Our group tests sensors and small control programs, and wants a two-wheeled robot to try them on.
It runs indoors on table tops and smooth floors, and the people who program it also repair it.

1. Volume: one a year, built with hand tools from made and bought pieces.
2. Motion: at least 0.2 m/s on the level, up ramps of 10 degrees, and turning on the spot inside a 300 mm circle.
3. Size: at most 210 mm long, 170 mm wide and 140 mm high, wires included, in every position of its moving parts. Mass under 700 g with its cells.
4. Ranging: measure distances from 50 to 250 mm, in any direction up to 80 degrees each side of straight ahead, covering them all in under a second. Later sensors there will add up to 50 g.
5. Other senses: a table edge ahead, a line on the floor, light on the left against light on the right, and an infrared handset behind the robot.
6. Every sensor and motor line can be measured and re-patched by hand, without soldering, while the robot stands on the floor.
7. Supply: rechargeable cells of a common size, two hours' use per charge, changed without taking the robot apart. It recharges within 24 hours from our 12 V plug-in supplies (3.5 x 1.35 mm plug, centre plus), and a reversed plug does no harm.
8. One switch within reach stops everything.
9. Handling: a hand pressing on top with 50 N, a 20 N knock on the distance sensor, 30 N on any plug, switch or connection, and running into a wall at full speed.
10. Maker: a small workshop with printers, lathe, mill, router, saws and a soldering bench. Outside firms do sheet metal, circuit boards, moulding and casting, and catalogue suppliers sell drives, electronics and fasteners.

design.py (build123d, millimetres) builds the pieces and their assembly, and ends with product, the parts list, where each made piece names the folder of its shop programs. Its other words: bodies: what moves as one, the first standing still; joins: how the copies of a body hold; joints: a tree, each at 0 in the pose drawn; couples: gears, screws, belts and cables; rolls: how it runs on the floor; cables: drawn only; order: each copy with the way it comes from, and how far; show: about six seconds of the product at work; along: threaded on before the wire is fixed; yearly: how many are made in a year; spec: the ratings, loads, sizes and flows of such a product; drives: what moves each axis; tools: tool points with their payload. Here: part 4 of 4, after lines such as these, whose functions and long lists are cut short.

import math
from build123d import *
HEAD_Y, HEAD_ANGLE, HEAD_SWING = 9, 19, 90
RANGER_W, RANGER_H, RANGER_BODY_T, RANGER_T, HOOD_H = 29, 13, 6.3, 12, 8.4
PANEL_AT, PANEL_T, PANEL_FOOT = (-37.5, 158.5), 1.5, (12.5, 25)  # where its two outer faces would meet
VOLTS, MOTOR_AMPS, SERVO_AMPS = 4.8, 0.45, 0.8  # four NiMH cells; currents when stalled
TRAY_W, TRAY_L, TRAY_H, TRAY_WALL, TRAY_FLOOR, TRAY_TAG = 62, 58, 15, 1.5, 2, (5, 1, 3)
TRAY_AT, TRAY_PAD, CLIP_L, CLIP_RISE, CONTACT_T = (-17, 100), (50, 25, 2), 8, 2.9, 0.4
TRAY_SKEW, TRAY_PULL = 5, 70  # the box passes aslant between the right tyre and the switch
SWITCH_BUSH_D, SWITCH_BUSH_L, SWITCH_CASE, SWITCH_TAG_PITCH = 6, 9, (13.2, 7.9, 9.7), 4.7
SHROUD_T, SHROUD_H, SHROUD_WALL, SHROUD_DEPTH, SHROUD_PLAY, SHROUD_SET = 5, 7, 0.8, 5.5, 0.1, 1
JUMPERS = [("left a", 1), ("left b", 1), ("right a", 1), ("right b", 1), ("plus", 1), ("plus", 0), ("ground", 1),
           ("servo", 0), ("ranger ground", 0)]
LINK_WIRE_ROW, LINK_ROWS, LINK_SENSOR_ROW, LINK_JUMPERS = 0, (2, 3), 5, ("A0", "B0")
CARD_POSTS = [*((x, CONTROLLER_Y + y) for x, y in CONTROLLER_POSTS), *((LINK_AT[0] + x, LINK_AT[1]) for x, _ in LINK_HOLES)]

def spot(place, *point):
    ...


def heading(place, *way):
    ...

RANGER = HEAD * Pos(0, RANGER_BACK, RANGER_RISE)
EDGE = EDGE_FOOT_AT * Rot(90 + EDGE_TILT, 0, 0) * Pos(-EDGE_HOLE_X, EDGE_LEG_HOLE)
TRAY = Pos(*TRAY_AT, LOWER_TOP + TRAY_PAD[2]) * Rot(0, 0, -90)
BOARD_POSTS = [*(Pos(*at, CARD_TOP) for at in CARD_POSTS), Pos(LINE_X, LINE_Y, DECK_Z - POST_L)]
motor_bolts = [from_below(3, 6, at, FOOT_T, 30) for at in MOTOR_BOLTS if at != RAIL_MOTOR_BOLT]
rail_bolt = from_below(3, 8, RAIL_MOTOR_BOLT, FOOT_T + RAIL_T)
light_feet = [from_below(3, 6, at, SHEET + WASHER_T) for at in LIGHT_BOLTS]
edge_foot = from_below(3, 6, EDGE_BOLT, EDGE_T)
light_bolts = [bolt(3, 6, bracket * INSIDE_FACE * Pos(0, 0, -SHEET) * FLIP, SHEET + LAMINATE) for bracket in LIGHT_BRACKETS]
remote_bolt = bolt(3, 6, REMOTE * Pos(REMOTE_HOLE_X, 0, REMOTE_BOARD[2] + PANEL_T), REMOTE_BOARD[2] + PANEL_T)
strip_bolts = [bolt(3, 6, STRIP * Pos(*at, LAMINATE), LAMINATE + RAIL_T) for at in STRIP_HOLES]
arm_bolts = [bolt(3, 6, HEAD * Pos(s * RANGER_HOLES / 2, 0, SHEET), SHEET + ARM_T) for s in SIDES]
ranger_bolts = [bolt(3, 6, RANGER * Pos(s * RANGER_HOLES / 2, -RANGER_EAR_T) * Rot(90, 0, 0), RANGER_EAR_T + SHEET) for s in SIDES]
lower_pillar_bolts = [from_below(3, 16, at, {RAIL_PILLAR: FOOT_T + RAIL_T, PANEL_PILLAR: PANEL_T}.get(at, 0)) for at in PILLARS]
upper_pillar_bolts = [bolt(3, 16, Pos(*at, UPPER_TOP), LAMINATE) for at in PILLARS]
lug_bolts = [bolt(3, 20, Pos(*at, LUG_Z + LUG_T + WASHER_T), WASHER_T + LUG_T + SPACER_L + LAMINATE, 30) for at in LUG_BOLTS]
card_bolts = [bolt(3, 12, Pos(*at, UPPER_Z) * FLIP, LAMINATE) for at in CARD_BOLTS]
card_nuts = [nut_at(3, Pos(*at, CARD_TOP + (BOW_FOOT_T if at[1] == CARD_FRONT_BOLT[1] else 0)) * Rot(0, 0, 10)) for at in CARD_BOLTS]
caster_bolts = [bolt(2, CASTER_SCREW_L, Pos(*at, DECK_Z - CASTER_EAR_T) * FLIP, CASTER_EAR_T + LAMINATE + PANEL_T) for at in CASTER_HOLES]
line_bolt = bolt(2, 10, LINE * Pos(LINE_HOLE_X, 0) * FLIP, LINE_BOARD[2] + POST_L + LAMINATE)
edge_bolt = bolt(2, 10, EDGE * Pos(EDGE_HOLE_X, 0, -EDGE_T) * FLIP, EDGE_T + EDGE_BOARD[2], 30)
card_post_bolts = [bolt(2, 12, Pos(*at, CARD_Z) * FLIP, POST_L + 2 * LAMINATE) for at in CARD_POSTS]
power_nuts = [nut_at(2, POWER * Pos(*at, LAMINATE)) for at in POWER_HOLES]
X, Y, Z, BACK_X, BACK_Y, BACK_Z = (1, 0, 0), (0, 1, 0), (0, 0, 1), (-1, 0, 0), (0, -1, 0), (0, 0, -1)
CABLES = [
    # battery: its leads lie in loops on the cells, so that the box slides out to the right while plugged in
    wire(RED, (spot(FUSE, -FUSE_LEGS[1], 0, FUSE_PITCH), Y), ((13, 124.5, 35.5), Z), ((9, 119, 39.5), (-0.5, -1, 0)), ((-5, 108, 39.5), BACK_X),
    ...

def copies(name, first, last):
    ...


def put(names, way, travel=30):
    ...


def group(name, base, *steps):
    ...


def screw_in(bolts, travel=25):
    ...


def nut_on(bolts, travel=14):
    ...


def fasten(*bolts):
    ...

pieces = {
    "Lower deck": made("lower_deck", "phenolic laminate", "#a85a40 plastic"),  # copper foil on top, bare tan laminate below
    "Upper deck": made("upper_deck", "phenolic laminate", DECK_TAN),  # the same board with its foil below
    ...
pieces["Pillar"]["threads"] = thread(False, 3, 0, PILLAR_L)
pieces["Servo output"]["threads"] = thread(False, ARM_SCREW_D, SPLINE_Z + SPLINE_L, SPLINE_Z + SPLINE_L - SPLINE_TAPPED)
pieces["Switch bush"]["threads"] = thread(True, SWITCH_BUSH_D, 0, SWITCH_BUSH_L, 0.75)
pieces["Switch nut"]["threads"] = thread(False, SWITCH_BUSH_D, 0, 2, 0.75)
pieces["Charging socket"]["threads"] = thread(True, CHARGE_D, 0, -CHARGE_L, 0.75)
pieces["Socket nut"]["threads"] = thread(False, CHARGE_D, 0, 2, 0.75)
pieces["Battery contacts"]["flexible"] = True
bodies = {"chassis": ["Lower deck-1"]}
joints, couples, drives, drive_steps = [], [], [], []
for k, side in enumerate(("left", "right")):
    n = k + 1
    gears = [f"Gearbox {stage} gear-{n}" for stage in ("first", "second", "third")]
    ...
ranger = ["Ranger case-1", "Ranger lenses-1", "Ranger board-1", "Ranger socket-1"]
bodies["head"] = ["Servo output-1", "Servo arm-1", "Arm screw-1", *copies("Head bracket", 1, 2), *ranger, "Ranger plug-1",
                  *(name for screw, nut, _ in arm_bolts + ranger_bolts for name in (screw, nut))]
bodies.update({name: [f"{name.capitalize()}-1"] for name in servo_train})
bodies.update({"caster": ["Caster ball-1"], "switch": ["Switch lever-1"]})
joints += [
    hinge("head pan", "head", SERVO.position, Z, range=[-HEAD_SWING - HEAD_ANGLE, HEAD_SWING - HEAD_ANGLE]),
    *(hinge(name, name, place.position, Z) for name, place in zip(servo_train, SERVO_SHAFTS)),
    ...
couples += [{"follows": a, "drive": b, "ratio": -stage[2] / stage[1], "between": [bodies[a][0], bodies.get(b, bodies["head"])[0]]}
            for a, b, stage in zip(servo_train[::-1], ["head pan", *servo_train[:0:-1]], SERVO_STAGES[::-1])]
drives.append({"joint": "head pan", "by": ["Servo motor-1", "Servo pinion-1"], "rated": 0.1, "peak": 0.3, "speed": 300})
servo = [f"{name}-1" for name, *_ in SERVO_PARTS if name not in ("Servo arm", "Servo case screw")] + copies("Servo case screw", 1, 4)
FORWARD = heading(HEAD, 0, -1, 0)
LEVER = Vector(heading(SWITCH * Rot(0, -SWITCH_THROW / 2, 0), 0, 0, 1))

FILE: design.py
TRAY_PIVOT, TRAY_OUT = spot(TRAY, -TRAY_W / 2, -TRAY_PAD[1] / 2, 0), heading(TRAY * Rot(0, 0, -TRAY_SKEW), 0, -TRAY_PULL, 0)
strip_jumpers, link_jumpers = copies("Jumper plug", 1, len(JUMPERS)), copies("Jumper plug", len(JUMPERS) + 1, len(JUMPERS) + len(LINK_JUMPERS))

# Every nut and pillar takes a drop of screw-locking lacquer, which a spanner breaks; it is listed as no join
order = [
    {"put": ["Lower deck-1"]},
    put(copies("Sensor bracket", 1, 2), Z), screw_in(light_feet), put(copies("Washer M3", 5, 6), Z), nut_on(light_feet),
    *(step for k, side in enumerate(("Left", "Right")) for step in (
        group(f"{side} light sensor", f"{side} light board-1", put(f"Photoresistor-{k + 1}", BACK_Y)), put(f"@{side} light sensor", Z))),
    *fasten(*light_bolts),
    *drive_steps,
    screw_in(motor_bolts),
    {"put": [nut for _, nut, _ in motor_bolts[:3]], "path": [[0, 0, 3.5], [0, 15, 0]]},
    {"put": [nut for _, nut, _ in motor_bolts[3:]], "path": [[0, 0, 3.5], [0, -15, 0]]},
    put(f"Board post-{len(BOARD_POSTS)}", BACK_Z), put(["Line sensor board-1", "Line sensor optics-1"], BACK_Z), *fasten(line_bolt),
    put("Loom clip-1", Z),
    group("power", "Power strip-1", put(["Regulator board-1", "Regulator pins-1"], Z), put("Battery socket-1", Z)),
    group("interface", "Interface strip-1", put("Interface sockets-1", X), put(["Test header bar-1", "Test header pins-1"], X),
          put("Legend strip-1", Z), put(["Servo header bar-1", "Servo header pins-1"], BACK_X)),
    group("rail", "Strip rail-1", put(copies("Strip screw", 1, 2), BACK_Z), put(copies("Strip post", 1, 2), Z), put("@power", Z), put(power_nuts, Z),
          put("@interface", X), *fasten(*strip_bolts)),
    put("Washer M3-7", Z), put("Washer M3-8", Z),
    {"put": ["@rail"], "path": [[0, 0, 1], [0, 10, 0], [0, 0, 30]]},
    put(rail_bolt[1], Y, 15), screw_in([rail_bolt]),
    screw_in(lower_pillar_bolts),
    put("Switch bracket-1", Z), put(["Caster housing-1", "Caster ball-1"], BACK_Z), *fasten(*caster_bolts), nut_on(lower_pillar_bolts),
    {"put": ["Switch bush-1", "Switch case-1", "Switch lever-1"], "path": [[SWITCH_BUSH_L + 0.3, 0, 0], list(-12 * LEVER), [0, 0, 30]]},
    {"put": ["Switch nut-1"], "path": [[PANEL_T - SWITCH_BUSH_L - 0.3, 0, 0], list(20 * LEVER)]},
    put("Charging socket-1", Y), {"put": ["Socket nut-1"], "path": [[0, -35, 0], [0, 0, 30]]},
    put(["Remote sensor board-1", "Remote sensor receiver-1"], Z), screw_in([remote_bolt]), nut_on([remote_bolt], 8),
    put(copies("Pillar", 1, 4), Z),
    group("edge sensor", "Edge bracket-1", put(["Edge sensor board-1", "Edge sensor optics-1", "Edge sensor leads-1"], heading(EDGE, 0, 0, 1)), *fasten(edge_bolt)),
    put("@edge sensor", Z), *fasten(edge_foot),
    group("upper deck", "Upper deck-1", *fasten(*upper_pillar_bolts), *fasten(*card_bolts), put(copies("Servo spacer", 1, 4), Z),
          put(servo, BACK_Y), put(copies("Washer M3", 1, 4), Z), *fasten(*lug_bolts)),
    put("Servo plug-1", BACK_X, 8),  # while the upper deck is held above
    put("@upper deck", Z, 40),  # the pillars are run down for this, then up onto the upper screws
    group("controller", "Controller board-1", put(["Microcontroller-1", "Microcontroller legs-1"], Z), put(["Bridge chip-1", "Bridge chip legs-1"], Z),
          *(put([f"Terminal block-{n}", f"Terminal metal-{n}"], Z) for n in (1, 2)), *(put([f"Transistor-{n}", f"Transistor legs-{n}"], Z) for n in range(1, 5))),

    group("connector", "Connector board-1", put("Connector sockets-1", Z), put("Sensor socket-1", Z)),
    group("card", "Carrier card-1", screw_in(card_post_bolts), put(copies("Board post", 1, len(CARD_POSTS)), Z),
          put("@controller", Z), put("@connector", Z), nut_on(card_post_bolts)),
    put("@card", Z), put("Guard bow-1", Z), put(card_nuts, Z), put("Sensor plug-1", Y),
    group("arm", "Servo arm-1", put(copies("Head bracket", 1, 2), Z), *fasten(*arm_bolts)),
    put("@arm", Z), put("Arm screw-1", Z),
    put(ranger, FORWARD), *fasten(*ranger_bolts), put("Ranger plug-1", Z),
    {"put": ["Ranger sleeve-1", "Input sleeve-1"], "in_place": "threaded"},  # onto their wires, before these are plugged in
    *(put(name, X) for name in strip_jumpers), *(put(name, Z) for name in link_jumpers),
    # The loaded box goes in last, aslant from the right, and is squared up before it is pressed onto its pad;
    # for new cells it is peeled off and comes out the same way
    group("battery", ["Battery box-1", "Battery contacts-1"], put("Box pad-1", BACK_Z), put("Fuse-1", Z), put(copies("Cell", 1, 4), Z)),
    {"put": ["@battery"], "turn": {"at": list(TRAY_PIVOT), "axis": list(BACK_Z), "angle": TRAY_SKEW},
     "path": [[0, 0, TRAY_PAD[2]], list(TRAY_OUT)]},
    {"put": ["Battery plug-1"], "path": [[0, 0, SHROUD_DEPTH + 0.5], [0, 40, 0]]},
]

product = {
    "name": "A two-wheeled hobby robot",
    "yearly": 1,
    "pieces": pieces,
    "bodies": bodies,
    "joins": [
        *([f"Wheel-{n}", f"Gearbox output-{n}", "press"] for n in (1, 2)),
        ["Photoresistor-1", "Left light board-1", "solder"], ["Photoresistor-2", "Right light board-1", "solder"],
        *([name, "Interface strip-1", "solder"] for name in ("Interface sockets-1", "Test header pins-1", "Servo header pins-1")),
        *([name, "Controller board-1", "solder"] for name in ("Microcontroller legs-1", "Bridge chip legs-1", *copies("Terminal metal", 1, 2), *copies("Transistor legs", 1, 4))),
        *([name, "Connector board-1", "solder"] for name in ("Connector sockets-1", "Sensor socket-1")),
        *([name, "Power strip-1", "solder"] for name in ("Regulator pins-1", "Battery socket-1")),
        ["Fuse-1", "Battery contacts-1", "solder"], ["Legend strip-1", "Interface sockets-1", "glue"],
        # By their own acrylic adhesive
        ["Box pad-1", "Battery box-1", "glue"], ["Box pad-1", "Lower deck-1", "glue"], ["Loom clip-1", "Lower deck-1", "glue"],
        *([f"{name} header bar-1", f"{name} header pins-1", "press"] for name in ("Test", "Servo")),
        # Plugs are held by spring contacts and pull out by hand
        *([name, "Interface sockets-1", "press"] for name in strip_jumpers),
        *([name, "Connector sockets-1", "press"] for name in link_jumpers),
        ["Servo plug-1", "Servo header pins-1", "press"],
        *([f"{name} plug-1", f"{name} socket-1", "press"] for name in ("Ranger", "Battery", "Sensor")),
        *([name, "Battery box-1", "snap"] for name in copies("Cell", 1, 4)),
    ],
    "joints": joints,
    "couples": couples,
    "drives": drives,
    "tools": [{"on": "Ranger case-1", "at": list(spot(RANGER, 0, -RANGER_T, 0)), "payload_kg": 0.05}],
    "rolls": {"along": list(BACK_Y), "wheels": [["left wheel", "Tyre-1"], ["right wheel", "Tyre-2"], ["caster.turn", "Caster ball-1"]]},
    "cables": CABLES,
    "order": order,
    "show": [
        {"move": {"roll": 150, "head pan": -HEAD_ANGLE}, "seconds": 1.5},
        {"move": {"head pan": 70 - HEAD_ANGLE}, "seconds": 0.8},
        {"move": {"head pan": -70 - HEAD_ANGLE}, "seconds": 1.4},
        {"move": {"head pan": 0}, "seconds": 0.8},
        {"move": {"roll": 0}, "seconds": 1.5},
    ],
    "spec": {
        "grams": 625,
        "volts": VOLTS,
        "loads": [
            {"on": "Edge sensor optics-1", "newtons": 53, "way": list(Y)},  # into a wall at full speed
            {"on": "Ranger case-1", "newtons": 20, "way": [round(-v, 3) for v in FORWARD]},  # a knock on the head
            {"on": "Interface sockets-1", "newtons": 30, "way": list(BACK_X)},  # a thumb on a plug
            {"on": "Terminal block-1", "newtons": 30, "way": list(BACK_Z)},  # a screwdriver on the motor terminal
            {"on": "Carrier card-1", "newtons": 50, "way": list(BACK_Z)},  # a hand on top
            {"on": "Guard bow-1", "newtons": 50, "way": list(BACK_Z)},  # the same hand, over the front
        ],
    },
}
